**Background**

Nurseries and primary schools want to teach first steps in programming without a screen. They need a talking floor robot for children aged three and up. It drives over printed cards and boards, reads the fine infrared dot code printed on them, and answers with speech, light and movement. It is used indoors, on tables and floors, and is wiped clean but not washed.

**Goals**

- It fits a small hand: at most 80 mm across, 80 mm high and 130 g.
- It drives at 60 mm/s or more and turns on the spot.
- It runs for 2 hours on a charge.
- One large control on top, found without reading, answers a press anywhere on it with no more than 4 N.
- A light signal can be seen from all round. A face with eyes that light up shows which way is ahead.
- Pressed or nudged off balance, it comes back onto its wheels by itself.

**Constraints**

- Volume: 20,000 a year.
- Made cost: at most 20 euros, with the tooling spread over three years.
- Cards measure 80 × 100 mm, or 60 mm round. Boards measure up to 1,000 × 700 mm and are up to 2 mm thick; the robot must cross their edges.
- It charges from any 5 V USB-C supply. Plug bodies measure up to 12.35 × 6.5 mm.
- It withstands the toy compression test: 110 N on its top for 10 seconds.
- The battery can't be reached without a tool.

The designer's answer:

## What the brief asks of the structure

I put the floor at z = 0 and the front at −y. Two loads size the robot: its own weight, about 1 N, and the 110 N test, over a hundred times as much. The test load must pass the button's switch and the gearboxes by.

The reader must look straight down at a steady height, so wheels and third support all belong to the piece that seats it.

## Keeping the floor's middle free for the reader

| Choice | Option | Verdict |
|---|---|---|
| Drive | Upright wheels, motors in line | Two 27 mm motors with tags, a 9.6 mm reader shroud and two 6 mm wheels make 76 mm before walls and play. Too tight in 80 mm. |
| | **Leaning wheels, motors as an inverted V** | At the reader's top, 17 mm up, the motors are still 20 mm apart. |
| Third support | Ball castor | More pieces to buy and fit. |
| | **Skid moulded on the base** | No extra piece; a ramp can climb board edges. |
| Wheel bearing | The gearmotor's shaft | The test load would go into the gearbox. |
| | **The base's wall** | The shaft carries torque and only a light side load. |
| Course | Wheel encoders | Two more sensors and their wiring. |
| | **The printed code** | The reader is there anyway; the cost aim decides. |
| Lamp and control | Separate | Each gets a small part of the top. |
| | **One milky cap for both** | A 41 mm target, lit from below. |

## Wheels that lean 35 degrees

Each wheel is the outer end of a 17.4 mm ball; the inner part is a pod of the base. The tread's ribs have a crest radius of 8.2 mm and touch the floor 35° from the wheel's axis. The rolling radius is 8.2 × sin 35° = 4.7 mm.

A 3 V N20 gearmotor with a 100:1 train turns at 150 rpm. That gives 15.7 rad/s × 4.7 mm = 74 mm/s. With the contacts 44.5 mm apart, the robot turns at 190°/s.

With the whole weight on two wheels and a friction coefficient of 1, a wheel slips at 0.49 N × 4.7 mm = 2.3 mN·m. The motor is rated at 15 mN·m, so grip sets the limit.

In the test, the wheels stand 7 mm ahead of the load and the skid 23.5 mm behind it. Each wheel takes 110 × 23.5 / 30.5 / 2 = 42 N: 35 N along its axis and 24 N across it. The hub's 5.4 mm journal and six thrust feet pass this to the pod's wall. The hub's bore ends 0.4 mm beyond the shaft's tip, so no thrust reaches the gearbox. Sideways the shaft fits closer than the journal, so the motor gives by about 0.1 mm on its foam pad before the wall takes the load. A push-on ring inside the pod keeps the wheel on.

## A button that survives 110 N

The cap slides in a collar of the shell, on a long-travel 2.5 N switch preloaded by 0.6 mm. The switch makes after another 0.7 mm. At 1.6 mm a 12 mm tube round the switch lands on the main board, and a 3 mm rubber pad takes up the extra travel. The tube's end sees 110 N / 34.6 mm² = 3.2 MPa.

A hollow prop of the frame stands under that spot. Below it a cross beam, 1.2 mm thick and 13.2 mm deep with the deck, spans 36.4 mm between two rails. Taken as a bare blade with a central load, it sees 110 × 36.4 / 4 / 34.8 mm³ = 29 MPa; ABS yields near 40 MPa. The hollow finger that holds the reader down interrupts the blade at mid-span, where only the finger's wall carries on round the hole; that spot needs the load test. The rails lead to four legs that stand in the base.

## Falling back after a nod

I estimate the centre of mass 7.4 mm behind the wheels and 31.6 mm up. Rolling on the tread's 8.2 mm curve, the robot balances at atan(7.4 / 23.4) = 17.5° of forward nod. A glide under the front, 2.6 mm above the floor, clears a 2 mm board and lands at 7°, so the robot falls back.

The glide also carries a press on the cap's front edge. At 7° that edge stands 20.6 mm ahead of the wheels, and the glide touches 21.1 mm ahead. A glide 5.8 mm up would land only at 15°, with the edge 6.7 mm beyond it: 4 N there gives 27 N·mm, against 23 N·mm from the weight, and the robot would go over.

The skid's 20° ramp reaches just over 2 mm high, enough for a board's edge.

## Pieces, materials and processes

At 20,000 a year the shaped plastics are injection moulded. The cost aim keeps slides out of every mould but the shell's.

| Piece | Material | Process | What it asks of the shape |
|---|---|---|---|
| Base | Black ABS | Injection moulding, straight pull | Bearings relieved where they lean |
| Shell | White ABS | Injection moulding, two slides | Eye holes draw forwards; port and slider slot draw backwards |
| Cap, eye rings | PC | Injection moulding | Hidden flanges take the gates |
| Frame, reader shroud, slider, pupils | ABS | Injection moulding | 0.6° draft on the frame's ribs and legs |
| Hub | PP | Injection moulding | Holes that key the tread |
| Tread | TPE | Moulded over the hub | Parts off the rolling band |
| Slider keeper | ABS sheet | Die cut | Flat |
| Button pad; other pads and eye baffle | EPDM; foam | Die cut | Flat |
| Two circuit boards | FR4 | Etched and populated | Open notches for leads in the main board |

Angled slides would give the base perfect wheel bores. A straight pull leaves half of the 1.4 mm wall bearing on each side: 24 N / (5.4 × 0.7 mm) = 6.3 MPa in the test, and next to nothing in use. I take the cheaper tool.

## Power, bought parts and leads

At an estimated mean of 300 mA, two hours take 600 mAh. A 700 mAh lithium-polymer pouch weighs 14 g and stands upright behind the motors. Its pocket leaves 0.8 mm for swelling.

Also bought are the dot-code camera, an oval 1 W speaker, the switches, the USB-C socket, the plugs and nine 2 × 8 mm screws. The port's recess, 13.2 × 7.3 mm, takes the largest plug body.

Thirteen wires and one flat flex serve motors, speaker, cell, eyes and reader. They all come up through open notches of the main board, and those from below the frame's deck pass its open sides. None passes through the frame or crosses a moving joint.

## Building it upwards, opening it from below

1. Wheels go into the base from outside, and their rings from inside.
2. Shroud, speaker, reader and motors drop in.
3. The frame closes over them, with four screws from below.
4. Cell, eye board and main board follow from above, then the plugs.
5. The cap stands on its switch while the shell comes down over it. A funnel on the power slider finds the switch's lever.
6. Two screws, driven up through the base's pillars, hold the shell.

For service, those two screws free the shell. The cell then comes out after the main board.

## Check against the brief

The model still has the tread's 8.2 mm crest radius; it doesn't yet have the larger one called for below.

| Target | Verdict |
|---|---|
| 80 mm across, 80 mm high | Met: 70 and 72.7 mm |
| 130 g | To be weighed; about 100 g estimated |
| 60 mm/s, turns on the spot | Met: 74 mm/s at the motor's rated speed |
| 2 hours | To be tested; 700 / 300 = 2.3 h |
| Press anywhere, 4 N | Force met: 2.5 N in the middle. A press 11.5 mm off the middle tilts the cap and makes the switch at 2.5 N × 22.3 / (22.3 + 11.5) = 1.65 N. More than about 7 + 1 N × 7.4 / 1.65 N = 11.5 mm ahead of the middle, the robot nods before the switch makes, and the glide then carries the press; on the front quarters, where the cap's edge stands 5.4 mm outside the line from glide to wheel, only up to 1 N × 18.6 / 5.4 = 3.4 N. On the rear quarters the robot rocks from 1 N × 13.6 / 6.7 = 2 N; but at its edge the cap tilts on the far side of its flange, and the switch makes at 2.5 N × 22.3 / (22.3 + 20.5) = 1.3 N. So 4 N at the edge of the quarters tips the robot. The base needs further glides under them, which aren't in the model yet; then 4 N at the cap's edge has to be tested. |
| Light all round, lit eyes | Met by layout: the cap stands 11 mm proud; brightness to be tested |
| Comes back onto its wheels | Missed by the sum on the cap's quarters, and to be tested. Forwards there are 10.5° in hand, on an estimated centre of mass. But a press held at the edge of the front quarters above 3.4 N, or of the rear ones above 2 N, takes the robot right over: its lever grows with the tilt, and the rim lands too late. The further glides must stop it sooner. |
| 2 mm board edges | Missed by the sum, and to be tested. Head-on, glide, belly and skid clear them, but the tread meets the edge 41° from its lowest point. There, 52° from the wheel's axis, it also rubs sideways, and needs a friction coefficient of at least tan 41° × sin 52° / sin 35° = 1.2, above the 1 assumed for grip. The tread must first get a larger crest radius, which lifts the motors and crowds the screw wells beside the wheels, and then a trial on a 2 mm board. |
| 110 N for 10 s | To be tested; the frame's beam is the highest stress worked |
| 5 V USB-C charging | Plug bodies: met, about 0.4 mm free a side. Charging from any supply: needs a 5.1 kΩ pull-down on each CC pin, which the model doesn't show, and is to be tested |
| Battery behind a tool | Met: two screws |
| 20 euros | Not costed. Served by no encoders, a moulded skid, and slides in one mould only. Pieces, assembly and the tooling's share over 60,000 robots must be added up before release. |
| Reads the cards, answers with speech | Reading and loudness to be tested. Wheels and skid stand within 23.5 mm of the reader, so all fit on a 60 mm round card. |
| Wiped clean | To be tested with a damp cloth: the cap's gap, the sound slots and the reader's window are open. |

design.py (build123d, millimetres) builds the pieces and their assembly, and ends with product, the parts list, where each made piece names the folder of its shop programs. Its other words: bodies: what moves as one, the first standing still; joins: how the copies of a body hold; joints: a tree, each at 0 in the pose drawn; holds_by: the pair that keeps a setting, or hand, or load; stops: copies that meet at the end of a range; followers: pushed along until they touch; rolls: how it runs on the floor; cables: drawn only; order: each copy with the way it comes from, and how far; show: about six seconds of the product at work; along: threaded on before the wire is fixed; yearly: how many are made in a year; spec: the ratings, loads, sizes and flows of such a product; drives: what moves each axis. Part 1 of 2:

FILE: design.py
"""Talking floor robot for children: it drives on two leaning ball wheels and reads printed cards through its belly."""

from functools import cache
from math import atan2, copysign, cos, degrees, hypot, radians, sin, sqrt, tan

from build123d import *


# Mouldings in general
DRAFT = 0.6
LEAD = 0.3  # lead-in of bores, seats and spigots
RIB = 1.2
PLAY = 0.15  # a side, between mouldings

# Thread-forming screws 2 x 8: behind the point, more than two diameters of full thread grip
PILOT_D, CLEAR_D, BOSS_D, WELL_D = 1.6, 2.2, 4.6, 4.6
SCREW_L, PILOT_DEPTH = 8, 7.5
SCREW_FLOOR = 1.4

# Base
RIM_R, RIM_Z, SEAM_Z = 35, 12.3, 13
BEAD_ROOT = (34.2, 11.2)
BAND_R, BAND_FILLET = 33.8, 1.5
DISH_R, BELLY_Z, BASE_WALL = 80, 2.1, 1.6
BLISTER_AT, BLISTER_R = (14.3, -7.5, 7.5), 5
FRONT_LEG = (18.2, -18.5, 7.6)  # x, y and the seat of its screw's head
REAR_LEG = (14.3, 24, 9.5)
LEG_D, LEG_SOCKET_H = 5, 1.8
SOUND_WELLS, SOUND_WELL_R, SOUND_WELL = (22, -22), 28.7, (8.4, 4.4)  # bearings from the front, radius, size
GRILLE_Z, GRILLE_SLOT, GRILLE_AT = 9.6, (3.8, 1.6), (1.8, 0.8)  # a slot in each well, toward the speaker's middle
GLIDE_Y, GLIDE_D, GLIDE_Z, GLIDE_FILLET = -26.2, 9, 2.6, 2  # clears a 2 mm board; lands at 7 degrees of nod, where it still carries a press on the cap's front edge
GLIDE_CORE_Y, GLIDE_CORE_D = -25.9, 5.2
SKID_Y, SKID_D, SKID_TIP_R, SKID_RAMP, SKID_FILLET = 23.5, 16, 6, 20, 1.8  # its ramp rides up the edge of a 2 mm board
PILLAR_SPOTS = [(25.3, 4.8), (-25.3, 4.8)]
PILLAR_D, PILLAR_TOP, PILLAR_NEST = 7, 49.6, 0.8
KEY_W = 3  # clocks the shell on the base

# Wheels: each is the outer end of a ball whose inner part is a pod of the base
BALL_X, BALL_Y, BALL_R = 21.6, -7, 8.7
LEAN = 35  # of the wheel's axis from the vertical
POD_END, WHEEL_BACK = 5.7, 6  # from the ball's centre, along the axis
POD_WALL, POD_FLOOR, THRUST_Z, THRUST_D = 1.5, 3.1, 4.5, 10  # the wall between the last two heights is the wheel's bearing
JOURNAL_D, JOURNAL_PLAY = 5.4, 0.25
TREAD_RIBS, TREAD_RIB_ROOT, TREAD_RIB_TIP, TREAD_RIB_H = 18, 0.8, 0.3, 0.7
TREAD_RIB_R, TREAD_RIB_SHIFT, TREAD_RIB_FROM = 8.2, 1.1, 19  # the crest's radius, its centre's shift along the axis, its start from the pole
TREAD_NECK_D = 9.7
HUB_D, HUB_FROM, HUB_TO, HUB_BORE_END = 5, -0.5, 7.9, 7.1
HUB_FLANGE_D, HUB_FLANGE_Z, HUB_FLANGE_T = 9.4, 5.5, 0.9
HUB_HOLES, HUB_HOLE_D, HUB_HOLE_R, HUB_FOOT = 6, 1.1, 3.35, (4.3, 1.1)  # a thrust foot, radius and width, between each two holes
HUB_PLAY = 0.05  # the shaft slides in: its flat drives the wheel, and no thrust reaches the gearbox
RING_D, RING_RIM_D, RING_T, RING_CONE, RING_TEETH, RING_BITE = 10, 7.2, 0.25, 0.55, 6, 0.1  # push-on ring for a 5 mm shaft
WHEEL_END_PLAY = 0.2

# N20 gearmotor, 3 V, 100:1, with a 3 mm D shaft
MOTOR_W, MOTOR_T, MOTOR_L, GEARBOX_L = 12, 10, 24, 9
SHAFT_D, SHAFT_FLAT, SHAFT_L = 3, 2.5, 10
MOTOR_BACKSET = 3.3  # of its front face behind the ball's centre
MOTOR_ROOM_T, MOTOR_ROOM_L = 0.3, 0.5  # under the frame's ribs, for its scatter in thickness and length
TERMINAL_X, TERMINAL_L = 4.3, 3
CRADLE_RIB_Y, CRADLE_RIB, CRADLE_TOP = 2.2, (3.6, 18), 25.3  # the ribs reach on under the foam pad, so that it holds the motor flat
CRADLE_CHEEK = (10, 22.2, 17)  # from x, to x, top
MOTOR_STOP_X, MOTOR_STOP_Y = 17, 4.6  # the wheel's ring passes between the two stops
BUTTRESS_X, BUTTRESS_L, BUTTRESS_TOP = 16.5, 4.6, 14
CLAMP_RIB, CLAMP_TIP = (7.5, 22.6), 18
MOTOR_PAD_AT = 18.2  # behind the motor's front face
CLAMP_CHEEK = (8.3, 15.5, 24)

# Shell
FOOT_R, TAPER, TOP_Z, SHOULDER_FILLET = 34.2, 3.3, 61.7, 3.6
SHELL_WALL, LIP_T, LIP_H = 1.8, 0.9, 1.4
COLLAR_Z, COLLAR_T = 58.6, 1.4
PORT = (13.2, 7.3)  # a closed recess for a USB-C plug's body of 12.35 x 6.5
PORT_FLOOR, PORT_PLAY, PORT_FLARE = 1.2, 0.2, 0.7  # its floor is notched from below for the socket
INNER_FLAT_Z = 48.2  # where the flats behind the port and the slider begin
TRACK_R, TRACK_RIB, TRACK_PLAY, TRACK_OVERRUN = 29.4, 2.2, 0.25, 0.2

# Cap, which is the lamp and the button
CAP_R, CAP_Z, CAP_FILLET = 20.6, 72.7, 4.8
CAP_WALL, CAP_GAP, CAP_FLANGE_R, CAP_FLANGE_T = 1.8, 0.3, 22.3, 1.2
CAP_STEM_D, CAP_STEM_BORE, CAP_STEM_FILLET = 5.2, 2.4, 0.6
CAP_STOP_D, CAP_STOP_BORE, CAP_TRAVEL = 12, 10, 1.6  # a tube round the switch that lands on the board, over the frame's prop
BUTTON_PAD_D, BUTTON_PAD_T = 5, 3  # takes up the cap's travel past the switch's own

# Eyes
EYE_X, EYE_Z, EYE_D, PUPIL_D = 11, 43.6, 12.4, 9.6
RING_PROUD, PUPIL_PROUD, EYE_FILLET = 0.2, 0.35, 0.3
EYE_PLAY, EYE_FLANGE_D, EYE_FLANGE_T = 0.1, 14.2, 1.2
STUD_D, STUD_PITCH, STUD_HEAD_D, STUD_HEAD_H = 2, 5, 3.4, 0.7

# Dot-code reader and its shroud, on the body's axis
READER_D, READER_LENS_Z, READER_HEAD, READER_HEAD_H = 7, 7.5, 9, 4
SHROUD_D, SHROUD_NOSE_D, SHROUD_WINDOW_D = 9.6, 7, 4.8
SHROUD_SEAT_Z, SHROUD_TOP, SHROUD_SOCKET_TOP, SHROUD_KEY_W = 4, 13, 9, 1.6

# Oval speaker 2514, face down
SPEAKER, SPEAKER_Y, SPEAKER_Z = (25, 14), -23.1, 12.2
SPEAKER_RIM_H, SPEAKER_H, SPEAKER_LEDGE, SPEAKER_TAG = 2.2, 4.8, 1.2, (-8.5, 1.2)

# Foam pads
PAD_T, PAD_SQUEEZE, PAD_D, CELL_PAD, CELL_PAD_CORNER = 2, 0.6, 8, (36, 6), 1

# Pouch cell 603040, 2 mm longer for its protection board
CELL, CELL_Y, POCKET_FLOOR_Z = (42, 6, 30), 15.2, 12.9
CELL_ROOM = 0.8  # to slide in and to swell
CUSHION, CUSHION_T = (24, 6), 6  # squeezed between the cell and the main board

# Inner frame
DECK_R, DECK_W, DECK_Z, DECK_T = 30.2, 47.2, 35, 2.2
LEG_CORE_D, FOOT_D, FINGER_D = 2.8, 6, 5
POST_SPOTS = [(0, -15.8), (8.5, 22.3), (-14, 4.3)]
POST_CORE_D = 2.4
RAIL_H, SHUTTER_RIB = 10, 4
GUSSET_X, GUSSET = 13.5, (2.4, 5)

# Boards
BOARD_T, BOARD_R, BOARD_Z, BOARD_FRONT = 1, 28, 50, -23
BOARD_NOTCH_W, BOARD_NOTCH_R, BOARD_TONGUE = 6, 24, (14, 28.4)
EYE_BOARD_W, EYE_BOARD_Y, EYE_LED_X = 32.6, -18.5, 10.5
TAB_X, TAB_W, TAB_L = 7, 4, 1.4
EYE_LEAD_XS, EYE_LEAD_Z = (3.4, 5.4, 7.4, 9.4), 39
BAFFLE_H, BAFFLE_T, BAFFLE_HOLE_D, BAFFLE_CORNER = 12, 3, 5.5, 2

# Parts round the main board: bearing from the front toward +x, and radius
SOCKET_R, PIN_PITCH, PIN_Z = 21, 1.25, 1.8  # Molex PicoBlade 53261
SOCKETS = {"eyes": (48, 4), "left motor": (83, 2), "cell": (-122, 3), "right motor": (-83, 2), "speaker": (-48, 2)}  # bearing, ways
SOCKET_BACK, SOCKET_MOUTH, SOCKET_H, PLUG_OUT = 1.6, 2.6, 3.4, 1
PLUG_GRIP = 0.04  # of the friction lock
USB_R, USB_W, USB_H, USB_MOUTH = 26.2, 8.94, 3.2, 3.4
FLEX_BEARING, FLEX_SOCKET_R, FLEX_SOCKET_MOUTH = 122, 18, 4.4
BUTTON_H, BUTTON_CASE_H = 5, 3.5  # it makes contact 1.3 down
BUTTON_PRELOAD = 0.6  # takes up the scatter between board and cap, and the travel that a press on the cap's edge loses
SWITCH_BEARING, SWITCH_R, SWITCH_TRAVEL, SWITCH_CASE = -149, 24, 2, (9, 3.6, 3.5)
LEVER, LEVER_Z, LEVER_TIP = 1.5, 1.9, 3.8

# Power slider, and the keeper that closes its track
SLIDER_FLANGE, SLIDER_KNOB, SLIDER_PROUD = (11, 8, 1), (4, 3), 1.5
FORK_L, FORK_T, FORK_TOP, FORK_THROAT, FORK_MOUTH = 2, 1.2, 1.4, 1, 6.4  # its mouth finds the lever from anywhere in the track
KEEPER_W, KEEPER_H, KEEPER_T, KEEPER_WINDOW, KEEPER_CORNER = 15.3, 6.7, 1.2, (8.6, 3.4), 0.6

# Leads
LEAD_LANE_Y, LEAD_LANE_Z = -15.2, 23.6  # between each motor and the front leg, under the rail
WIRE_D, WIRE_BEND, FLEX_T, FLEX_BEND = 0.8, 2.8, 0.3, 1.2

# Sizes that follow
BALL_Z = TREAD_RIB_R + TREAD_RIB_SHIFT * cos(radians(LEAN))
LEGS = [((side * x, y), seat, seat + SCREW_FLOOR) for x, y, seat in (FRONT_LEG, REAR_LEG) for side in (1, -1)]  # place, screw's seat, foot
PLUNGER_TRAVEL = BUTTON_H - BUTTON_CASE_H - BUTTON_PRELOAD
DECK_TOP = DECK_Z + DECK_T
BOARD_TOP = BOARD_Z + BOARD_T
SHELL_BOSS_Z = PILLAR_TOP - PILLAR_NEST
SHELL_SCREW_Z = SHELL_BOSS_Z - SCREW_FLOOR
BORE_R = FOOT_R - SHELL_WALL
PRESSER_Z = SPEAKER_Z + SPEAKER_H + PAD_T - PAD_SQUEEZE
PRESSERS = [((0, 0), FINGER_D), ((0, SPEAKER_Y), FOOT_D)]
POCKET = (CELL[0] + CELL_ROOM, CELL[1] + CELL_ROOM)
CELL_Z = POCKET_FLOOR_Z + PAD_T
EYE_BOARD_H = BOARD_Z - DECK_TOP - 2 * PLAY
TAB_SLOT_W = BOARD_T + 2 * PLAY
CHEEK_Y = MOTOR_W / 2 + PLAY + RIB / 2
EYE_Y = -sqrt((FOOT_R - (EYE_Z - SEAM_Z) * tan(radians(TAPER))) ** 2 - EYE_X**2)
PLUNGER_TOP = BOARD_TOP + BUTTON_H - BUTTON_PRELOAD
RING_Z = POD_FLOOR - WHEEL_END_PLAY
BEARING_MIDDLE = (POD_FLOOR + THRUST_Z) / 2
PORT_Y = USB_R + USB_MOUTH + PORT_PLAY
SLIDER_R, SLIDER_Z = TRACK_R - TRACK_PLAY - SLIDER_FLANGE[2], BOARD_TOP + LEVER_Z
TRACK_L = SLIDER_FLANGE[0] + SWITCH_TRAVEL + 2 * TRACK_OVERRUN
KEEPER_R, KEEPER_Z = SLIDER_R - PLAY, BOARD_TOP + LEAD
LEFT_AXLE = Plane((BALL_X, BALL_Y, BALL_Z), x_dir=(0, 1, 0), z_dir=(sin(radians(LEAN)), 0, -cos(radians(LEAN))))
RIGHT_AXLE = Plane((-BALL_X, BALL_Y, BALL_Z), x_dir=(0, -1, 0), z_dir=(-sin(radians(LEAN)), 0, -cos(radians(LEAN))))
AXLES = (LEFT_AXLE, RIGHT_AXLE)
READER_PLACE = Rot(0, 0, FLEX_BEARING - 180)  # its tail points to the flex's way out
ON_FLOOR = (Align.CENTER, Align.CENTER, Align.MIN)
HANGING = (Align.CENTER, Align.CENTER, Align.MAX)
UPSIDE_DOWN, UPRIGHT = Rot(180, 0, 0), Rot(90, 0, 0)


def lean_out(height, angle=DRAFT):
    return abs(height) * tan(radians(angle))


def dish_z(r, inset=0):
    return BELLY_Z + DISH_R - sqrt((DISH_R - inset) ** 2 - r**2)


def wall_r(z, out=0):
    return FOOT_R + out - (z - SEAM_Z) * tan(radians(TAPER))


def round_the_axis(bearing, r, z):
    """A place whose -y points outward."""
    return Rot(0, 0, bearing) * Pos(0, -r, z)


def turned(*points):
    """A body of revolution about z, from (r, z) corners."""
    with BuildPart() as body:
        with BuildSketch(Plane.XZ):
            Polygon(*points, align=None)
        revolve(axis=Axis.Z)
    return body.part


def peg(d, tip, root, lead=0, draft=DRAFT):
    """A drafted boss or core pin, d across at its tip."""
    nose = [(d / 2 - lead, tip), (d / 2, tip + (lead if root > tip else -lead))] if lead else [(d / 2, tip)]
    return turned((0, tip), *nose, (d / 2 + lean_out(root - tip, draft), root), (0, root))


def bore(d, floor, mouth, lead=LEAD):
    """A hole, d across at its floor, with a lead-in at its mouth."""
    r = d / 2 + lean_out(mouth - floor)
    return turned((0, floor), (d / 2, floor), (r, mouth - (lead if mouth > floor else -lead)), (r + lead, mouth), (0, mouth))


def pilot(floor, mouth):
    """The cored hole of a thread-forming screw."""
    return bore(PILOT_D - 2 * lean_out(mouth - floor), floor, mouth)


def blade(length, width, tip, root, corner=0, lead=0):
    """A drafted rib or pocket, length along x and width along y at its tip."""
    with BuildPart() as rib:
        for z, grow in ((tip, 0), (root, lean_out(root - tip))):
            with BuildSketch(Plane.XY.offset(z)):
                if corner:
                    RectangleRounded(length + 2 * grow, width + 2 * grow, corner + grow)
                else:
                    Rectangle(length + 2 * grow, width + 2 * grow)
        loft(ruled=True)
        if lead:
            chamfer(rib.edges().group_by(Axis.Z)[-1 if tip > root else 0].filter_by(Axis.X), lead)
    return rib.part


def oval(size, out, tip, root):
    """A long round of that size, grown by out, drafted from tip to root."""
    with BuildPart() as body:
        for z, grow in ((tip, out), (root, out + lean_out(root - tip))):
            with BuildSketch(Plane.XY.offset(z)):
                SlotOverall(size[0] + 2 * grow, size[1] + 2 * grow)
        loft(ruled=True)
    return body.part


def pods(inset, end, rise=0):
    """Both pods: half balls, cut off at end along the wheels' axes, and carried up by rise."""
    r = BALL_R - inset
    with BuildPart() as pod:
        with BuildSketch(Plane.XZ):
            with BuildLine():
                CenterArc((0, 0), r, -90, 90)
                Polyline((r, 0), *([(r + lean_out(rise, 2), rise)] if rise else []), (0, rise), (0, -r))
            make_face()
        revolve(axis=Axis.Z)
        split(bisect_by=Plane(LEFT_AXLE.z_dir * end, z_dir=LEFT_AXLE.z_dir), keep=Keep.BOTTOM)
    left = Pos(LEFT_AXLE.origin) * pod.part
    return [left, left.mirror(Plane.YZ)]


def pod_mouths():
    """Both wheels' recesses and bearing bores, relieved where the straight pull can't reach."""
    r = (JOURNAL_D + JOURNAL_PLAY) / 2
    flare = (WHEEL_BACK - THRUST_Z) * tan(radians(LEAN + 2 * DRAFT))
    with BuildPart() as mouth:
        with Locations(LEFT_AXLE.location):
            add(turned((0, RING_Z), (r, RING_Z), (r, THRUST_Z), (THRUST_D / 2, THRUST_Z), (THRUST_D / 2 + flare, WHEEL_BACK), (0, WHEEL_BACK)))
        with BuildSketch(Plane.XY.offset(BALL_Z)):
            with Locations((LEFT_AXLE.offset(BEARING_MIDDLE).origin.X, BALL_Y)):
                Ellipse(r * cos(radians(LEAN)) + 0.05, r + 0.1)
        extrude(amount=-BALL_Z)
    return [mouth.part, mouth.part.mirror(Plane.YZ)]


def skid(inset):
    """The rear skid, a blunt cone, or the room inset from it."""
    r, top = SKID_D / 2 - inset, BEAD_ROOT[1]
    with BuildPart() as body:
        with BuildSketch(Plane.XZ) as outline:
            with BuildLine():
                tip = CenterArc((0, SKID_TIP_R), SKID_TIP_R - inset, -90, SKID_RAMP)
                corner_z = (tip @ 1).Y + (r - (tip @ 1).X) * tan(radians(SKID_RAMP))
                Polyline(tip @ 1, (r, corner_z), (r + lean_out(top - corner_z, 2), top), (0, top), tip @ 0)
            make_face()
            fillet(outline.vertices().sort_by(Axis.Y)[2], SKID_FILLET - inset / 2)
        revolve(axis=Axis.Z)
    return Pos(0, SKID_Y) * body.part


def glide():
    """The low pad under the front."""
    with BuildPart() as pad:
        add(peg(GLIDE_D, GLIDE_Z, BEAD_ROOT[1], draft=2))
        fillet(pad.edges().group_by(Axis.Z)[0], GLIDE_FILLET)
    return Pos(0, GLIDE_Y) * pad.part


def glide_core():
    return Pos(0, GLIDE_CORE_Y) * peg(GLIDE_CORE_D, GLIDE_Z + BASE_WALL, SPEAKER_Z, LEAD)


def within_base_wall(top):
    """All that lies above the middle of the base's wall, up to top."""
    r = BORE_R + LIP_T / 2 + 0.5
    with BuildPart() as room:
        with BuildSketch(Plane.XZ):
            with BuildLine():
                RadiusArc((0, dish_z(0, BASE_WALL / 2)), (r, dish_z(r, BASE_WALL / 2)), BASE_WALL / 2 - DISH_R)
                Polyline((r, dish_z(r, BASE_WALL / 2)), (r, SEAM_Z - LIP_H - 0.4), (r + 0.5, SEAM_Z - LIP_H - 0.2), (r + 0.5, top), (0, top), (0, dish_z(0, BASE_WALL / 2)))
            make_face()
        revolve(axis=Axis.Z)
        add(pods(POD_WALL / 2, BEARING_MIDDLE, SEAM_Z - BALL_Z))
    return room.part


def base_fittings():
    """What stands on the inside of the base."""
    with BuildPart() as fittings:
        # motor cradles: two sloping ribs, two stops and two cheeks each
        with Locations(*[(sum(CRADLE_RIB) / 2, BALL_Y + side * CRADLE_RIB_Y) for side in (1, -1)]):
            add(blade(CRADLE_RIB[1] - CRADLE_RIB[0], RIB, CRADLE_TOP, 0))
        with Locations(LEFT_AXLE.location * Pos(0, -MOTOR_T / 2)):
            Box(MOTOR_W, 2 * MOTOR_L, 2 * MOTOR_L, align=(Align.CENTER, Align.MIN, Align.CENTER), mode=Mode.SUBTRACT)
        with BuildPart():
            with Locations(*[(MOTOR_STOP_X, BALL_Y + side * (MOTOR_STOP_Y + CHEEK_Y) / 2) for side in (1, -1)]):
                add(blade(RIB, CHEEK_Y - MOTOR_STOP_Y, SEAM_Z, 0))
            split(bisect_by=LEFT_AXLE.offset(-MOTOR_BACKSET))
        # full round of the wheel's bearing wall
        with Locations(LEFT_AXLE.offset(POD_FLOOR).location):
            Cylinder(THRUST_D / 2 + RIB / 2, THRUST_Z - POD_FLOOR, align=ON_FLOOR)
        x0, x1, top = CRADLE_CHEEK
        with Locations(*[((x0 + x1) / 2, BALL_Y + side * CHEEK_Y) for side in (1, -1)]):
            add(blade(x1 - x0, RIB, top, 0, lead=LEAD))
        # The cheeks lean on a buttress behind, and on the leg's socket in front.
        with Locations((BUTTRESS_X, BALL_Y + CHEEK_Y + BUTTRESS_L / 2)):
            add(blade(RIB, BUTTRESS_L, BUTTRESS_TOP, 0))
        (x, y), _, foot = LEGS[0]
        with Locations((x, (y + BALL_Y - CHEEK_Y) / 2)):
            add(blade(LEG_D, BALL_Y - CHEEK_Y - y, foot + LEG_SOCKET_H, 0))
        mirror(about=Plane.YZ)
        # speaker seat, over the cups of the sound wells
        with Locations((0, SPEAKER_Y)):
            add(oval(SPEAKER, PLAY + RIB, SPEAKER_Z + SPEAKER_RIM_H, 0))
            add(oval(SPEAKER, -SPEAKER_LEDGE - PLAY, 0, SPEAKER_Z), mode=Mode.SUBTRACT)
            add(oval(SPEAKER, PLAY, SPEAKER_Z, SPEAKER_Z + SPEAKER_H), mode=Mode.SUBTRACT)
        with Locations(*[round_the_axis(bearing, SOUND_WELL_R, 0) for bearing in SOUND_WELLS]):
            add(oval(SOUND_WELL, RIB, GRILLE_Z + RIB, 0))
        # sockets of the frame's legs, the shell's pillars
        for spot, _, foot in LEGS:
            with Locations(spot):
                add(peg(LEG_D + 2 * RIB, foot + LEG_SOCKET_H, 0))
        with Locations(*PILLAR_SPOTS):
            add(peg(PILLAR_D, PILLAR_TOP, 0))
        add(within_base_wall(TOP_Z), mode=Mode.INTERSECT)
    return fittings.part


def make_base():
    step_r, step_z = BORE_R + LIP_T + PLAY, SEAM_Z - LIP_H - 0.1
    bead_r = SEAM_Z - RIM_Z
    with BuildPart() as base:
        # dish, band and rim bead
        with BuildSketch(Plane.XZ) as outline:
            with BuildLine():
                RadiusArc((0, BELLY_Z), (BAND_R, dish_z(BAND_R)), -DISH_R)
                Line((BAND_R, dish_z(BAND_R)), BEAD_ROOT)
                bead = CenterArc((RIM_R - bead_r, RIM_Z), bead_r, -40, 130)
                Line(BEAD_ROOT, bead @ 0)
                Polyline(bead @ 1, (0, SEAM_Z), (0, BELLY_Z))
            make_face()
            fillet(outline.vertices().sort_by(Axis.Y)[1], BAND_FILLET)
        revolve(axis=Axis.Z)
        add(pods(0, POD_END))
        add([skid(0), glide()])
        with Locations(*[(side * BLISTER_AT[0], *BLISTER_AT[1:]) for side in (1, -1)]):
            Sphere(BLISTER_R, arc_size2=0, align=None)
        # the hollow, with the step for the shell's lip
        with BuildSketch(Plane.XZ):
            with BuildLine():
                floor = RadiusArc((0, dish_z(0, BASE_WALL)), (BORE_R, dish_z(BORE_R, BASE_WALL)), BASE_WALL - DISH_R)
                Polyline(floor @ 1, (BORE_R + PLAY, step_z), (step_r, step_z), (step_r, SEAM_Z - LEAD), (step_r + LEAD, SEAM_Z), (0, SEAM_Z), floor @ 0)
            make_face()
        revolve(axis=Axis.Z, mode=Mode.SUBTRACT)
        add(pods(POD_WALL, POD_FLOOR, SEAM_Z - BALL_Z), mode=Mode.SUBTRACT)
        add([skid(BASE_WALL), glide_core()], mode=Mode.SUBTRACT)
        with Locations((0, step_r, step_z)):
            Box(KEY_W - 2 * PLAY, 2 * LIP_T, LIP_H - LEAD, align=ON_FLOOR)
        add(base_fittings())
        add(pod_mouths(), mode=Mode.SUBTRACT)
        # sound wells and their slots
        for bearing in SOUND_WELLS:
            with Locations(round_the_axis(bearing, SOUND_WELL_R, 0)):
                add(oval(SOUND_WELL, 0, GRILLE_Z, 0), mode=Mode.SUBTRACT)
                with Locations((copysign(GRILLE_AT[0], -bearing), GRILLE_AT[1])):
                    add(oval(GRILLE_SLOT, 0, GRILLE_Z + RIB, GRILLE_Z), mode=Mode.SUBTRACT)
        # screw wells
        for spot, seat, foot in LEGS:
            with Locations(spot):
                add(peg(WELL_D, seat, 0), mode=Mode.SUBTRACT)
                add(bore(LEG_D + 2 * PLAY, foot, foot + LEG_SOCKET_H), mode=Mode.SUBTRACT)
                Cylinder(CLEAR_D / 2, foot, align=ON_FLOOR, mode=Mode.SUBTRACT)
        with Locations(*PILLAR_SPOTS):
            add(peg(WELL_D, SHELL_SCREW_Z, 0), mode=Mode.SUBTRACT)
            add(bore(BOSS_D + 2 * PLAY, SHELL_BOSS_Z, PILLAR_TOP), mode=Mode.SUBTRACT)
            Cylinder(CLEAR_D / 2, PILLAR_TOP, align=ON_FLOOR, mode=Mode.SUBTRACT)
        # the shroud's socket, with its window, seat and keyway
        Cylinder(SHROUD_NOSE_D / 2 + PLAY, SHROUD_SEAT_Z, align=ON_FLOOR, mode=Mode.SUBTRACT)
        with BuildPart():
            add(peg(SHROUD_D + 2 * (PLAY + RIB), SHROUD_SOCKET_TOP, BELLY_Z + BASE_WALL / 2), rotation=(0, 0, 90))
            Cylinder(SHROUD_NOSE_D / 2 + PLAY, SHROUD_SOCKET_TOP, align=ON_FLOOR, mode=Mode.SUBTRACT)
        add(bore(SHROUD_D + PLAY, SHROUD_SEAT_Z, SHROUD_SOCKET_TOP), mode=Mode.SUBTRACT)
        with Locations(READER_PLACE * Pos(0, SHROUD_D / 2, SHROUD_SOCKET_TOP)):
            Box(SHROUD_KEY_W + 2 * PLAY, 4 * RIB, 2 * SHROUD_KEY_W, mode=Mode.SUBTRACT)
    return base.part


def shell_body(inset, bottom):
    """The shell's outer shape, or the room inset from it."""
    with BuildPart() as body:
        with BuildSketch(Plane.XZ) as outline:
            Polygon((0, bottom), (wall_r(bottom, -inset), bottom), (wall_r(TOP_Z - inset, -inset), TOP_Z - inset), (0, TOP_Z - inset), align=None)
            fillet(outline.vertices().group_by(Axis.Y)[-1].sort_by(Axis.X)[-1], SHOULDER_FILLET - inset)
        revolve(axis=Axis.Z)
    return body.part


def shell_windows():
    """The prisms of the eye holes, the charging port's recess and the slider's slot, reaching far out."""
    with BuildPart() as eyes:
        with BuildSketch(Plane.XZ.offset(CAP_R)):
            with Locations((EYE_X, EYE_Z), (-EYE_X, EYE_Z)):
                Circle(EYE_D / 2)
        extrude(amount=RIM_R)
    with BuildPart() as port:
        with BuildSketch(Plane.XZ.offset(-PORT_Y)):
            with Locations((0, BOARD_TOP + USB_H / 2)):
                RectangleRounded(*PORT, 2)
        extrude(amount=-RIM_R, taper=-DRAFT)
    # The slot draws with the port, askew to the track, and clears the knob's whole run.
    skew, outside = radians(180 + SWITCH_BEARING), wall_r(SLIDER_Z)
    run = SLIDER_KNOB[0] + TRACK_L - SLIDER_FLANGE[0]
    with BuildPart() as slot:
        with BuildSketch(Plane.XZ.offset(-CAP_R)):
            with Locations((-(TRACK_R + outside) / 2 * sin(skew), SLIDER_Z)):
                RectangleRounded(run * cos(skew) + (outside - TRACK_R) * sin(skew), SLIDER_KNOB[1] + 2 * PLAY, 0.6)
        extrude(amount=-RIM_R)
        split(bisect_by=Plane(round_the_axis(SWITCH_BEARING, TRACK_R - PLAY, 0) * UPRIGHT))
    return eyes.part, port.part, slot.part


def shell_fittings():
    """The flats inside the wall behind the port and the slider, and the ribs at the ends of the slider's track."""
    root, depth = TOP_Z - SHELL_WALL / 2, 2 * SHOULDER_FILLET
    with BuildPart() as fittings:
        with Locations((0, PORT_Y - PORT_FLOOR + depth / 2)):
            add(blade(2 * PORT[0], depth, INNER_FLAT_Z, root, lead=2 * LEAD))
        with Locations(round_the_axis(SWITCH_BEARING, TRACK_R + depth / 2, 0)):
            add(blade(TRACK_L + 2 * TRACK_RIB, depth, INNER_FLAT_Z, root))
        with Locations(round_the_axis(SWITCH_BEARING, KEEPER_R - KEEPER_T + depth / 2, 0)):
            with GridLocations(TRACK_L + TRACK_RIB, 0, 2, 1):
                add(blade(TRACK_RIB, depth, KEEPER_Z, root))
        # the keeper's rebate
        with Locations(round_the_axis(SWITCH_BEARING, KEEPER_R - lean_out(KEEPER_H) - depth / 2, 0)):
            add(blade(KEEPER_W + PLAY, depth, KEEPER_Z + KEEPER_H, KEEPER_Z), mode=Mode.SUBTRACT)
        add(shell_body(SHELL_WALL / 2, SEAM_Z), mode=Mode.INTERSECT)
    return fittings.part


def port_notch():
    """The way of the USB-C socket and the frame's shutter up into the recess's floor, flared below the sill."""
    half, top, sill = USB_W / 2 + PORT_PLAY, BOARD_TOP + USB_H + PORT_PLAY, INNER_FLAT_Z + PORT_FLARE
    with BuildPart() as notch:
        with BuildSketch(Plane.XZ.offset(-PORT_Y - PLAY / 2)) as outline:
            Polygon((0, top), (half, top), (half + lean_out(top - sill), sill), (half + PORT_FLARE, INNER_FLAT_Z), (0, INNER_FLAT_Z), align=None)
            fillet(outline.vertices().group_by(Axis.Y)[-1].sort_by(Axis.X)[-1], 1.3)
            mirror(about=Plane.YZ)
        extrude(amount=2 * PORT_FLOOR)
    return notch.part


def make_shell():
    under_top, hole_r = TOP_Z - SHELL_WALL, CAP_R + CAP_GAP
    with BuildPart() as shell:
        add(shell_body(0, SEAM_Z))
        add(shell_body(SHELL_WALL, SEAM_Z), mode=Mode.SUBTRACT)
        # lip, with its keyway
        add(turned((BORE_R, SEAM_Z), (BORE_R + lean_out(LIP_H), SEAM_Z - LIP_H), (BORE_R + LIP_T - LEAD, SEAM_Z - LIP_H), (BORE_R + LIP_T, SEAM_Z - LIP_H + LEAD), (BORE_R + LIP_T, SEAM_Z)))
        with Locations((0, BORE_R, SEAM_Z)):
            Box(KEY_W, 4 * LIP_T, LIP_H, align=HANGING, mode=Mode.SUBTRACT)
        # collar that guides the cap
        add(peg(2 * (hole_r + COLLAR_T), COLLAR_Z, under_top))
        add(turned((0, COLLAR_Z), (hole_r + LEAD, COLLAR_Z), (hole_r, COLLAR_Z + LEAD), (hole_r + lean_out(TOP_Z - COLLAR_Z), TOP_Z), (0, TOP_Z)), mode=Mode.SUBTRACT)
        # screw bosses, each tied to the wall
        for x, y in PILLAR_SPOTS:
            with Locations(Plane((x, y, 0), x_dir=(x, y, 0), z_dir=(0, 0, 1)).location):
                add(peg(BOSS_D, SHELL_BOSS_Z, under_top, LEAD))
                tie = wall_r(under_top, -SHELL_WALL / 2) - hypot(x, y)
                with Locations((tie / 2, 0)):
                    add(blade(tie, LIP_T, BOARD_TOP + LEAD, under_top + LEAD))
                add(pilot(under_top - LEAD, SHELL_BOSS_Z), mode=Mode.SUBTRACT)
        add(shell_fittings())
        add([*shell_windows(), port_notch()], mode=Mode.SUBTRACT)
    return shell.part


def make_cap():
    flange_z = COLLAR_Z - CAP_FLANGE_T
    with BuildPart() as cap:
        with BuildSketch(Plane.XZ) as outline:
            Polygon((0, flange_z), (CAP_FLANGE_R, flange_z), (CAP_FLANGE_R, COLLAR_Z), (CAP_R, COLLAR_Z), (CAP_R - lean_out(CAP_Z - COLLAR_Z), CAP_Z), (0, CAP_Z), align=None)
            fillet(outline.vertices().group_by(Axis.Y)[-1].sort_by(Axis.X)[-1], CAP_FILLET)
        revolve(axis=Axis.Z)
        with BuildSketch(Plane.XZ) as room:
            Polygon((0, flange_z), (CAP_R - CAP_WALL, flange_z), (CAP_R - CAP_WALL - lean_out(CAP_Z - COLLAR_Z), CAP_Z - CAP_WALL), (0, CAP_Z - CAP_WALL), align=None)
            fillet(room.vertices().group_by(Axis.Y)[-1].sort_by(Axis.X)[-1], CAP_FILLET - CAP_WALL)
        revolve(axis=Axis.Z, mode=Mode.SUBTRACT)
        # stop tube, which takes a slap or a fall past the switch
        tip, root = BOARD_TOP + CAP_TRAVEL, CAP_Z - CAP_WALL
        add(peg(CAP_STOP_D, tip, root))
        fillet(cap.edges(Select.LAST).filter_by(GeomType.CIRCLE).sort_by(Axis.Z)[-1], CAP_STEM_FILLET)
        add(peg(CAP_STOP_BORE - 2 * lean_out(root - tip), root, tip, LEAD), mode=Mode.SUBTRACT)
        # hollow stem that presses the switch through the rubber pad
        tip = PLUNGER_TOP + BUTTON_PAD_T
        add(peg(CAP_STEM_D, tip, root))
        fillet(cap.edges(Select.LAST).filter_by(GeomType.CIRCLE).sort_by(Axis.Z)[-1], CAP_STEM_FILLET)
        add(peg(CAP_STEM_BORE - 2 * lean_out(root - tip), root, tip), mode=Mode.SUBTRACT)
    return cap.part


def wall_cone(out):
    """The cone of the shell's wall, grown by out, as it lies about the left eye's centre."""
    cone = turned((0, SEAM_Z), (wall_r(SEAM_Z, out), SEAM_Z), (wall_r(TOP_Z, out), TOP_Z), (0, TOP_Z))
    return Pos(-EYE_X, -EYE_Y, -EYE_Z) * cone


def eye_disc(d, front, back, z=0):
    """A disc along y whose faces follow the shell's wall, front and back outside it."""
    with BuildPart() as disc:
        with BuildSketch(Plane.XZ):
            with Locations((0, z)):
                Circle(d / 2)
        extrude(amount=EYE_D, both=True)
        add(wall_cone(front), mode=Mode.INTERSECT)
        add(wall_cone(back), mode=Mode.SUBTRACT)
    return disc.part


def front_rim(disc):
    return disc.faces().filter_by(GeomType.CONE).sort_by(Axis.Y)[0].edges()


def make_eye_ring(right=False):
    back = -SHELL_WALL - EYE_FLANGE_T
    with BuildPart() as ring:
        add(eye_disc(EYE_D - 2 * EYE_PLAY, RING_PROUD, -SHELL_WALL))
        fillet(front_rim(ring), EYE_FILLET)
        add(eye_disc(EYE_FLANGE_D, -SHELL_WALL, back))
        add(eye_disc(PUPIL_D + 2 * EYE_PLAY, 1, -SHELL_WALL), mode=Mode.SUBTRACT)
        with BuildSketch(Plane.XZ):
            with GridLocations(0, STUD_PITCH, 1, 2):
                Circle(STUD_D / 2 + EYE_PLAY)
        extrude(amount=EYE_D, both=True, mode=Mode.SUBTRACT)
        if right:
            mirror(about=Plane.YZ, mode=Mode.REPLACE)
    return ring.part


def make_pupil(right=False, staked=True):
    """Its two studs pass the ring's flange and are heat-staked behind it."""
    back = -SHELL_WALL - EYE_FLANGE_T
    with BuildPart() as pupil:
        add(eye_disc(PUPIL_D, PUPIL_PROUD, -SHELL_WALL))
        fillet(front_rim(pupil), EYE_FILLET)
        for z in (STUD_PITCH / 2, -STUD_PITCH / 2):
            if staked:
                add(eye_disc(STUD_D, -SHELL_WALL, back, z))
                add(eye_disc(STUD_HEAD_D, back, back - STUD_HEAD_H, z))
            else:
                add(eye_disc(STUD_D, -SHELL_WALL, back - STUD_HEAD_H * (STUD_HEAD_D / STUD_D) ** 2, z))
        if right:
            mirror(about=Plane.YZ, mode=Mode.REPLACE)
    return pupil.part


@cache
def make_hub():
    """Along z from the ball's centre; it runs in the pod, and its bore is that of an N20's 3 mm D shaft."""
    bore_d, flange_top = SHAFT_D + HUB_PLAY, HUB_FLANGE_Z + HUB_FLANGE_T
    shoulder_z = RING_Z - RING_CONE + RING_T / 2
    with BuildPart() as hub:
        # flange, with the holes that the tread locks through
        with BuildSketch(Plane.XY.offset(HUB_FLANGE_Z)):
            Circle(HUB_FLANGE_D / 2)
            with PolarLocations(HUB_HOLE_R, HUB_HOLES):
                Circle(HUB_HOLE_D / 2, mode=Mode.SUBTRACT)
        extrude(amount=HUB_FLANGE_T)
        # thrust feet
        with BuildSketch(Plane.XY.offset(THRUST_Z)):
            with PolarLocations(HUB_FOOT[0] / 2, HUB_HOLES, 180 / HUB_HOLES):
                RectangleRounded(*HUB_FOOT, LEAD)
        extrude(amount=HUB_FLANGE_Z - THRUST_Z)
        # the ring's seat, the journal, the nose
        add(peg(HUB_D - 2 * lean_out(shoulder_z - HUB_FROM), HUB_FROM, shoulder_z, LEAD))
        add(peg(JOURNAL_D - 2 * lean_out(HUB_FLANGE_Z - shoulder_z), shoulder_z, HUB_FLANGE_Z))
        add(peg(HUB_D, HUB_TO, flange_top, 2 * LEAD))
        with BuildSketch(Plane.XY.offset(HUB_FROM)):
            Circle(bore_d / 2)
            with Locations((0, SHAFT_FLAT - SHAFT_D / 2 + HUB_PLAY / 2)):
                Rectangle(SHAFT_D, SHAFT_D, align=(Align.CENTER, Align.MIN), mode=Mode.SUBTRACT)
        extrude(amount=HUB_BORE_END - HUB_FROM, mode=Mode.SUBTRACT)
        with Locations((0, 0, HUB_FROM)):
            Cone(bore_d / 2 + LEAD / 2, bore_d / 2 - 2.5 * LEAD, 3 * LEAD, align=ON_FLOOR, mode=Mode.SUBTRACT)
    return hub.part


def tread_rib():
    """One rib, along a meridian of the ball."""
    with BuildPart() as rib:
        with BuildSketch(Plane.YZ.rotated((0, TREAD_RIB_FROM, 0))):
            with Locations((0, TREAD_RIB_R)):
                Trapezoid(TREAD_RIB_ROOT, TREAD_RIB_H, degrees(atan2(2 * TREAD_RIB_H, TREAD_RIB_ROOT - TREAD_RIB_TIP)), align=(Align.CENTER, Align.MAX))
        revolve(axis=Axis.Y, revolution_arc=45)
    return rib.part


def make_tread():
    """Moulded over the hub: it bonds to the PP, and closes round the flange through its holes."""
    with BuildPart() as tread:
        Sphere(BALL_R, arc_size1=0, align=None)
        with Locations((0, 0, TREAD_RIB_SHIFT)):
            with PolarLocations(0, TREAD_RIBS, 90):
                add(tread_rib())
        split(bisect_by=Plane.XY.offset(WHEEL_BACK))
        add(peg(TREAD_NECK_D, THRUST_Z + LEAD, WHEEL_BACK, draft=LEAN))
        add(make_hub(), mode=Mode.SUBTRACT)
        with Locations((0, 0, HUB_FROM)):
            Cylinder(SHAFT_D / 2 + LEAD, HUB_TO - HUB_FROM - LEAD, align=ON_FLOOR, mode=Mode.SUBTRACT)
    return tread.part


def make_shroud():
    """Keeps daylight from the reader, and sets its height above the card."""
    nose_z = BELLY_Z + 0.1
    with BuildPart() as shroud:
        add(peg(SHROUD_NOSE_D, nose_z, SHROUD_SEAT_Z, LEAD))
        add(peg(SHROUD_D - PLAY, SHROUD_SEAT_Z, SHROUD_TOP, LEAD))
        with Locations((0, SHROUD_D / 2)):
            add(blade(SHROUD_KEY_W, 2 * RIB - LEAD, SHROUD_SOCKET_TOP - RIB, SHROUD_TOP))
        add(bore(READER_D + 2 * PLAY, SHROUD_SEAT_Z + RIB, SHROUD_TOP), mode=Mode.SUBTRACT)
        add(peg(SHROUD_WINDOW_D, nose_z, SHROUD_SEAT_Z + RIB), mode=Mode.SUBTRACT)
        with Locations((0, -SHROUD_D / 2, SHROUD_TOP)):
            Box(SHROUD_KEY_W + 2 * PLAY, 4 * RIB, 2 * SHROUD_KEY_W, mode=Mode.SUBTRACT)
    return shroud.part


def motor_clamps():
    """The ribs and cheeks under the frame that close both cradles."""
    with BuildPart() as clamps:
        with Locations(*[(sum(CLAMP_RIB) / 2, BALL_Y + side * CRADLE_RIB_Y) for side in (1, -1)]):
            add(blade(CLAMP_RIB[1] - CLAMP_RIB[0], RIB, CLAMP_TIP, DECK_Z))
        with Locations(LEFT_AXLE.offset(-MOTOR_BACKSET - MOTOR_L - MOTOR_ROOM_L).location * Pos(0, MOTOR_T / 2 + MOTOR_ROOM_T)):
            Box(MOTOR_W, 2 * MOTOR_L, 2 * MOTOR_L, align=(Align.CENTER, Align.MAX, Align.MIN), mode=Mode.SUBTRACT)
        # notch for the foam pad, which alone bears on the motor; its lower end runs out along the pull
        depth, half = PAD_T - PAD_SQUEEZE, PAD_D / 2 + LEAD
        with BuildSketch(Plane(LEFT_AXLE.from_local_coords((0, MOTOR_T / 2, -MOTOR_BACKSET - MOTOR_PAD_AT)), x_dir=LEFT_AXLE.z_dir, z_dir=LEFT_AXLE.x_dir * -1)):
            Polygon((-half, -depth), (half + 2 * depth / tan(radians(LEAN - DRAFT)), -depth), (half, depth), (-half, depth), align=None)
        extrude(amount=MOTOR_W / 2, both=True, mode=Mode.SUBTRACT)
        x0, x1, tip = CLAMP_CHEEK
        with Locations(((x0 + x1) / 2, BALL_Y - CHEEK_Y)):
            add(blade(x1 - x0, RIB, tip, DECK_Z, lead=LEAD))
        mirror(about=Plane.YZ)
        # The rear cheeks are one beam, which carries a push on the cap out to the rails.
        with Locations((0, BALL_Y + CHEEK_Y)):
            add(blade(2 * FRONT_LEG[0], RIB, tip, DECK_Z, lead=LEAD))
    return clamps.part

def make_frame():
    with BuildPart() as frame:
        # deck, with the ways for the pillars, the eyes and the eye board's tabs
        with BuildSketch(Plane.XY.offset(DECK_Z)):
            Circle(DECK_R)
            Rectangle(DECK_W, 3 * DECK_R, mode=Mode.INTERSECT)
            for x, y in PILLAR_SPOTS:
                with Locations((x, y)):
                    SlotArc(Edge.make_line((0, 0), (x, y)), PILLAR_D + 1, mode=Mode.SUBTRACT)
            with Locations((EYE_X, EYE_Y), (-EYE_X, EYE_Y)):
                Circle(EYE_D / 2, mode=Mode.SUBTRACT)
            with Locations((TAB_X, EYE_BOARD_Y - BOARD_T / 2), (-TAB_X, EYE_BOARD_Y - BOARD_T / 2)):
                Rectangle(TAB_W + 2 * PLAY, TAB_SLOT_W, mode=Mode.SUBTRACT)
        extrude(amount=DECK_T)
        add(motor_clamps())
        # rails that tie each leg, and the middle of the beam, to the cell pocket
        for x, y in [(0, 0), *(spot for spot, _, _ in LEGS)]:
            with Locations((x, (y + CELL_Y) / 2)):
                add(blade(RIB, abs(y - CELL_Y), DECK_Z - RAIL_H, DECK_Z))
        # cell pocket
        with Locations((0, CELL_Y)):
            add(blade(POCKET[0] + 2 * RIB, POCKET[1] + 2 * RIB, POCKET_FLOOR_Z - RIB, DECK_Z, 0.6 + RIB))
            add(blade(*POCKET, POCKET_FLOOR_Z, DECK_TOP, 0.6), mode=Mode.SUBTRACT)
        chamfer(frame.edges(Select.LAST).group_by(Axis.Z)[-1], 2 * LEAD)
        # hollow legs
        for spot, _, foot in LEGS:
            with Locations(spot):
                add(peg(LEG_D, foot, DECK_Z, LEAD))
                add(pilot(foot + PILOT_DEPTH, foot), mode=Mode.SUBTRACT)
                add(peg(LEG_CORE_D, foot + PILOT_DEPTH, DECK_TOP), mode=Mode.SUBTRACT)
        # fingers that hold the reader and the speaker down
        for spot, d in PRESSERS:
            with Locations(spot):
                add(peg(d, PRESSER_Z, DECK_Z))
                add(peg(d - 2 * RIB, PRESSER_Z + RIB, DECK_TOP), mode=Mode.SUBTRACT)
        # shutter that fills the port's notch under the socket, and its rib that bears the board
        with Locations((0, PORT_Y - (PORT_FLOOR + PORT_PLAY) / 2)):
            add(blade(USB_W, PORT_FLOOR - PORT_PLAY, BOARD_TOP - PORT_PLAY, DECK_TOP))
        with Locations((0, PORT_Y - PORT_FLOOR + PORT_PLAY - SHUTTER_RIB / 2)):
            add(blade(RIB, SHUTTER_RIB, BOARD_Z, DECK_TOP))
        # prop that bears the main board under the cap's stop, the board's posts, gussets of the eye board
        add(peg(CAP_STOP_D, BOARD_Z, DECK_TOP))
        add(peg(CAP_STOP_D - 2 * RIB, DECK_TOP, BOARD_Z), mode=Mode.SUBTRACT)
        with Locations(*POST_SPOTS):
            add(peg(BOSS_D, BOARD_Z, DECK_TOP))
            add(pilot(BOARD_Z - PILOT_DEPTH, BOARD_Z), mode=Mode.SUBTRACT)
            add(peg(POST_CORE_D, BOARD_Z - PILOT_DEPTH, DECK_Z), mode=Mode.SUBTRACT)
        with Locations(*[(side * GUSSET_X, EYE_BOARD_Y + GUSSET[0] / 2 + PLAY) for side in (1, -1)]):
            add(blade(RIB, GUSSET[0], DECK_TOP + GUSSET[1], DECK_TOP, lead=LEAD))
    return frame.part


def make_slider():
    """Its knob points to -y; its fork, a funnel open downward, drops over the power switch's lever."""
    length, height, thickness = SLIDER_FLANGE
    gap, mouth = LEVER / 2 + PLAY, FORK_MOUTH / 2
    with BuildPart() as slider:
        with BuildSketch(Plane.XZ):
            RectangleRounded(length, height, 1)
        extrude(amount=thickness)
        with BuildSketch(Plane.XZ.offset(thickness)):
            RectangleRounded(*SLIDER_KNOB, 0.6)
        extrude(amount=wall_r(SLIDER_Z, SLIDER_PROUD) - SLIDER_R - thickness, taper=DRAFT)
        chamfer(slider.edges().group_by(Axis.Y)[0], LEAD)
        with BuildSketch(Plane.XZ):
            foot = -height / 2
            Polygon((gap, FORK_TOP), (gap, -FORK_THROAT), (mouth, foot), (mouth + FORK_T - LEAD, foot), (mouth + FORK_T - LEAD, foot + 2 * LEAD), (gap + FORK_T, LEAD - FORK_THROAT), (gap + FORK_T, FORK_TOP), align=None)
            mirror(about=Plane.YZ)
        extrude(amount=-FORK_L)
    return slider.part


def make_keeper():
    """Cemented in the shell behind the slider; its y is up, and the fork runs in its window."""
    with BuildPart() as keeper:
        with BuildSketch() as outline:
            Rectangle(KEEPER_W, KEEPER_H, align=(Align.CENTER, Align.MIN))
            Rectangle(*KEEPER_WINDOW, align=(Align.CENTER, Align.MIN), mode=Mode.SUBTRACT)
            fillet(outline.vertices(), KEEPER_CORNER)
        extrude(amount=KEEPER_T)
    return keeper.part


def make_button_pad():
    with BuildPart() as pad:
        with BuildSketch():
            Circle(BUTTON_PAD_D / 2)
        extrude(amount=BUTTON_PAD_T)
    return pad.part


def make_pressure_pad():
    with BuildPart() as pad:
        with BuildSketch():
            Circle(PAD_D / 2)
        extrude(amount=PAD_T)
    return pad.part


def make_cell_pad():
    with BuildPart() as pad:
        with BuildSketch():
            RectangleRounded(*CELL_PAD, CELL_PAD_CORNER)
        extrude(amount=PAD_T)
    return pad.part


def make_cell_cushion():
    with BuildPart() as cushion:
        with BuildSketch():
            RectangleRounded(*CUSHION, CELL_PAD_CORNER)
        extrude(amount=CUSHION_T)
    return cushion.part


def make_baffle():
    """Keeps each eye's light in its own ring."""
    with BuildPart() as baffle:
        with BuildSketch():
            RectangleRounded(EYE_BOARD_W, BAFFLE_H, BAFFLE_CORNER)
            with GridLocations(2 * EYE_LED_X, 0, 2, 1):
                Circle(BAFFLE_HOLE_D / 2, mode=Mode.SUBTRACT)
        extrude(amount=BAFFLE_T)
    return baffle.part


def make_eye_board():
    """Its y is the height above the deck; its lamps are on top."""
    with BuildPart() as board:
        with BuildSketch() as outline:
            Rectangle(EYE_BOARD_W, EYE_BOARD_H, align=(Align.CENTER, Align.MIN))
            with Locations((TAB_X, EYE_BOARD_H / 2), (-TAB_X, EYE_BOARD_H / 2)):
                Rectangle(TAB_W, EYE_BOARD_H + 2 * TAB_L)
            rows = outline.vertices().group_by(Axis.Y)
            chamfer(rows[0] + rows[-1], LEAD)
        extrude(amount=BOARD_T)
    return board.part


def make_main_board():
    with BuildPart() as board:
        with BuildSketch():
            Circle(BOARD_R)
            with Locations((0, BOARD_FRONT)):
                Rectangle(2 * BOARD_R, BOARD_R, align=(Align.CENTER, Align.MAX), mode=Mode.SUBTRACT)
            RectangleRounded(*BOARD_TONGUE, 1, align=(Align.CENTER, Align.MIN))
            for bearing in (FLEX_BEARING, *(bearing for bearing, _ in SOCKETS.values())):
                with Locations(round_the_axis(bearing, BOARD_NOTCH_R, 0)):
                    RectangleRounded(BOARD_NOTCH_W, BOARD_R, 1, align=(Align.CENTER, Align.MAX), mode=Mode.SUBTRACT)
            with Locations(round_the_axis(SWITCH_BEARING, SWITCH_R + SWITCH_CASE[1] / 2, 0)):
                RectangleRounded(TRACK_L - 1, BOARD_R, 1, align=(Align.CENTER, Align.MAX), mode=Mode.SUBTRACT)
            for x, y in PILLAR_SPOTS:
                with Locations((x, y)):
                    SlotArc(Edge.make_line((0, 0), (x, y)), BOSS_D + 0.8, mode=Mode.SUBTRACT)
                with Locations((x + copysign(BOARD_NOTCH_W / 2, x), y / 4)):
                    Rectangle(BOARD_NOTCH_W, BOARD_NOTCH_W, mode=Mode.SUBTRACT)
            with Locations(*POST_SPOTS):
                Circle(CLEAR_D / 2, mode=Mode.SUBTRACT)
            with Locations((TAB_X, EYE_BOARD_Y - BOARD_T / 2), (-TAB_X, EYE_BOARD_Y - BOARD_T / 2)):
                SlotOverall(TAB_W + 2 * PLAY + TAB_SLOT_W, TAB_SLOT_W, mode=Mode.SUBTRACT)
        extrude(amount=BOARD_T)
    return board.part


# Bought parts, to their catalogue sizes


def make_gearmotor():
    """The N20's can, end cap, terminals and open gearbox, behind its front face at z = 0."""
    with BuildPart() as motor:
        for z in (0, -4.2, 0.8 - GEARBOX_L):
            with BuildSketch(Plane.XY.offset(z)):
                RectangleRounded(MOTOR_W, MOTOR_T, 0.6)
            extrude(amount=-0.8)
        with Locations((4.4, -3.4), (-4.4, 3.4)):
            Cylinder(1, GEARBOX_L, align=HANGING)
        for spot, gears in (((3.3, 2), ((0.9, -1.1, 1.8), (2.3, -2.9, 0.8), (0.9, -5.2, 1), (2.3, -6.2, 0.7))), ((-3.3, -2), ((0.9, -2.8, 1.1), (2.3, -5.3, 0.7), (0.9, -6, 1.2), (2.3, -7.2, 0.7)))):
            with Locations(spot):
                Cylinder(0.5, GEARBOX_L, align=HANGING)
                for r, z, width in gears:
                    with Locations((0, 0, z)):
                        Cylinder(r, width, align=HANGING)
        with Locations((0, 0, -GEARBOX_L)):
            Cylinder(1.4, 1.9, align=ON_FLOOR)
        with BuildSketch(Plane.XY.offset(-GEARBOX_L)):
            Circle(MOTOR_W / 2)
            Rectangle(MOTOR_W, MOTOR_T, mode=Mode.INTERSECT)
        extrude(amount=GEARBOX_L - MOTOR_L)
        with Locations((0, 0, -MOTOR_L)):
            Cylinder(2.2, 1, align=HANGING)
            with GridLocations(2 * TERMINAL_X, 0, 2, 1):
                Box(0.4, 1.5, TERMINAL_L, align=HANGING)
        Cylinder(2, 0.7, align=ON_FLOOR)
        with Locations((0, 0, -4.7)):
            Cylinder(SHAFT_D / 2 + 0.03, SHAFT_L, align=ON_FLOOR, mode=Mode.SUBTRACT)
    return motor.part


def make_output_shaft():
    with BuildPart() as shaft:
        add(peg(SHAFT_D, SHAFT_L, -4.65, LEAD, draft=0))
        with Locations((0, 0, -0.9)):
            Cylinder(2.9, 1.6, align=HANGING)
        with Locations((0, SHAFT_FLAT - SHAFT_D / 2, 2)):
            Box(SHAFT_D, SHAFT_D, SHAFT_L, align=(Align.CENTER, Align.MIN, Align.MIN), mode=Mode.SUBTRACT)
    return shaft.part


def make_retaining_ring():
    """Its rim stands on z = 0, and its teeth lean away from the face that it holds."""
    rim, tip = RING_RIM_D / 2, (HUB_D - RING_BITE) / 2
    with BuildPart() as ring:
        add(turned((RING_D / 2, 0), (RING_D / 2, RING_T), (rim, RING_T), (tip, RING_CONE + RING_T), (tip, RING_CONE), (rim, 0)))
        with PolarLocations(0, RING_TEETH // 2, angular_range=180):
            Box(RING_RIM_D + RING_T, 2 * RING_T, RING_D, mode=Mode.SUBTRACT)
    return ring.part


def make_capacitor():
    with BuildPart() as capacitor:
        Cylinder(1, 3.8, rotation=(0, 90, 0))
        fillet(capacitor.edges().filter_by(GeomType.CIRCLE), 0.6)
        Cylinder(0.25, 2 * TERMINAL_X - 0.4, rotation=(0, 90, 0))
    return capacitor.part


def make_reader():
    """Camera barrel with its lens and two infrared emitters, under the sensor's head."""
    with BuildPart() as reader:
        add(peg(READER_D, READER_LENS_Z, SHROUD_TOP, LEAD, draft=0))
        with BuildSketch(Plane.XY.offset(SHROUD_TOP)):
            RectangleRounded(READER_HEAD, READER_HEAD, 1)
        extrude(amount=READER_HEAD_H)
        with Locations((0, -READER_D / 2, SHROUD_TOP)):
            Box(SHROUD_KEY_W, READER_HEAD - READER_D, RIB, align=HANGING)
        with Locations((0, 0, READER_LENS_Z)):
            Cone(1, 1.5, 0.8, align=HANGING)
            with GridLocations(4.6, 0, 2, 1):
                Cylinder(0.7, 0.6, align=HANGING)
    return reader.part


def make_speaker():
    with BuildPart() as speaker:
        with BuildSketch():
            SlotOverall(*SPEAKER)
        extrude(amount=SPEAKER_RIM_H)
        chamfer(speaker.edges().group_by(Axis.Z)[0], LEAD)
        with BuildSketch():
            SlotOverall(SPEAKER[0] - 3, SPEAKER[1] - 3)
        extrude(amount=1.2, taper=50, mode=Mode.SUBTRACT)
        Cylinder(2.5, 1, align=ON_FLOOR, mode=Mode.SUBTRACT)
        with Locations((0, 0, SPEAKER_RIM_H)):
            Cylinder(5, SPEAKER_H - SPEAKER_RIM_H, align=ON_FLOOR)
            with Locations(*[(SPEAKER_TAG[0] + side * SPEAKER_TAG[1], 0) for side in (1, -1)]):
                Box(1.6, 2.4, 0.3, align=ON_FLOOR)
    return speaker.part


def make_cell():
    with BuildPart() as cell:
        with BuildSketch():
            RectangleRounded(CELL[0], CELL[1], 1.5)
        extrude(amount=CELL[2])
        fillet(cell.edges().group_by(Axis.Z)[0] + cell.edges().group_by(Axis.Z)[-1], 0.6)
    return cell.part


def make_socket(ways):
    """PicoBlade header, mouth toward -y, with a keyway in its roof."""
    width = (ways - 1) * PIN_PITCH + 3
    with BuildPart() as socket:
        with Locations((0, (SOCKET_BACK - SOCKET_MOUTH) / 2)):
            Box(width, SOCKET_BACK + SOCKET_MOUTH, SOCKET_H, align=ON_FLOOR)
        with Locations((0, -0.8)):
            Box(width + 3, 2.8, 0.3, align=ON_FLOOR)
        with Locations((0, SOCKET_BACK + 0.6)):
            with GridLocations(PIN_PITCH, 0, ways, 1):
                Box(0.3, 1.2, 0.3, align=ON_FLOOR)
        with Locations((0, -SOCKET_MOUTH, PIN_Z)):
            Box(width - 1, 6, 2.2, mode=Mode.SUBTRACT)
            Box(1, 6, SOCKET_H, align=ON_FLOOR, mode=Mode.SUBTRACT)
    return socket.part


def make_plug(ways):
    width = (ways - 1) * PIN_PITCH + 2 + PLUG_GRIP
    with BuildPart() as plug:
        with Locations((0, -SOCKET_MOUTH, PIN_Z)):
            Box(width, 3, 2.2, align=(Align.CENTER, Align.MIN, Align.CENTER))
            Box(0.9, 3, 1.5, align=(Align.CENTER, Align.MIN, Align.MIN))
            Box(width + 0.9, PLUG_OUT, 3, align=(Align.CENTER, Align.MAX, Align.CENTER))
    return plug.part


def make_flex_socket():
    with BuildPart() as socket:
        with Locations((0, -FLEX_SOCKET_MOUTH)):
            Box(6.1, 5.6, 2, align=(Align.CENTER, Align.MIN, Align.MIN))
            with Locations((0, 0, 0.9)):
                Box(3.6, 5, 0.4, mode=Mode.SUBTRACT)
        with Locations((0, -1.4)):
            Box(7.4, 1.6, 0.3, align=ON_FLOOR)
    return socket.part


def make_usb_socket():
    """USB-C receptacle: a mouth of 8.34 x 2.56, 6.2 deep, round its tongue."""
    mouth = Plane.XZ.offset(USB_MOUTH).shift_origin((0, -USB_MOUTH, USB_H / 2))
    with BuildPart() as socket:
        with BuildSketch(mouth):
            RectangleRounded(USB_W, USB_H, 1.3)
        extrude(amount=-6.8)
        with BuildSketch(mouth):
            RectangleRounded(8.34, 2.56, 1.1)
        extrude(amount=-6.2, mode=Mode.SUBTRACT)
        with BuildSketch(mouth.offset(-1.7)):
            Rectangle(6.69, 0.7)
        extrude(amount=-4.5)
        with Locations(*[(x, y) for x in (4.32, -4.32) for y in (-0.8, 2.7)]):
            Box(0.3, 1, USB_H / 2, align=ON_FLOOR)
    return socket.part


def make_button_case():
    with BuildPart() as case:
        Box(6, 6, BUTTON_CASE_H, align=ON_FLOOR)
        Box(6.6, 1.4, 0.8, align=ON_FLOOR)
        add(turned((0, 0.4), (2.3, 0.4), (2.3, 2.8), (1.8, 2.8), (1.8, BUTTON_CASE_H), (0, BUTTON_CASE_H)), mode=Mode.SUBTRACT)
    return case.part


def make_button_plunger():
    with BuildPart() as plunger:
        add(turned((0, 2), (2.25, 2), (2.25, 2.8), (1.75, 2.8), (1.75, BUTTON_H), (0, BUTTON_H)))
    return plunger.part
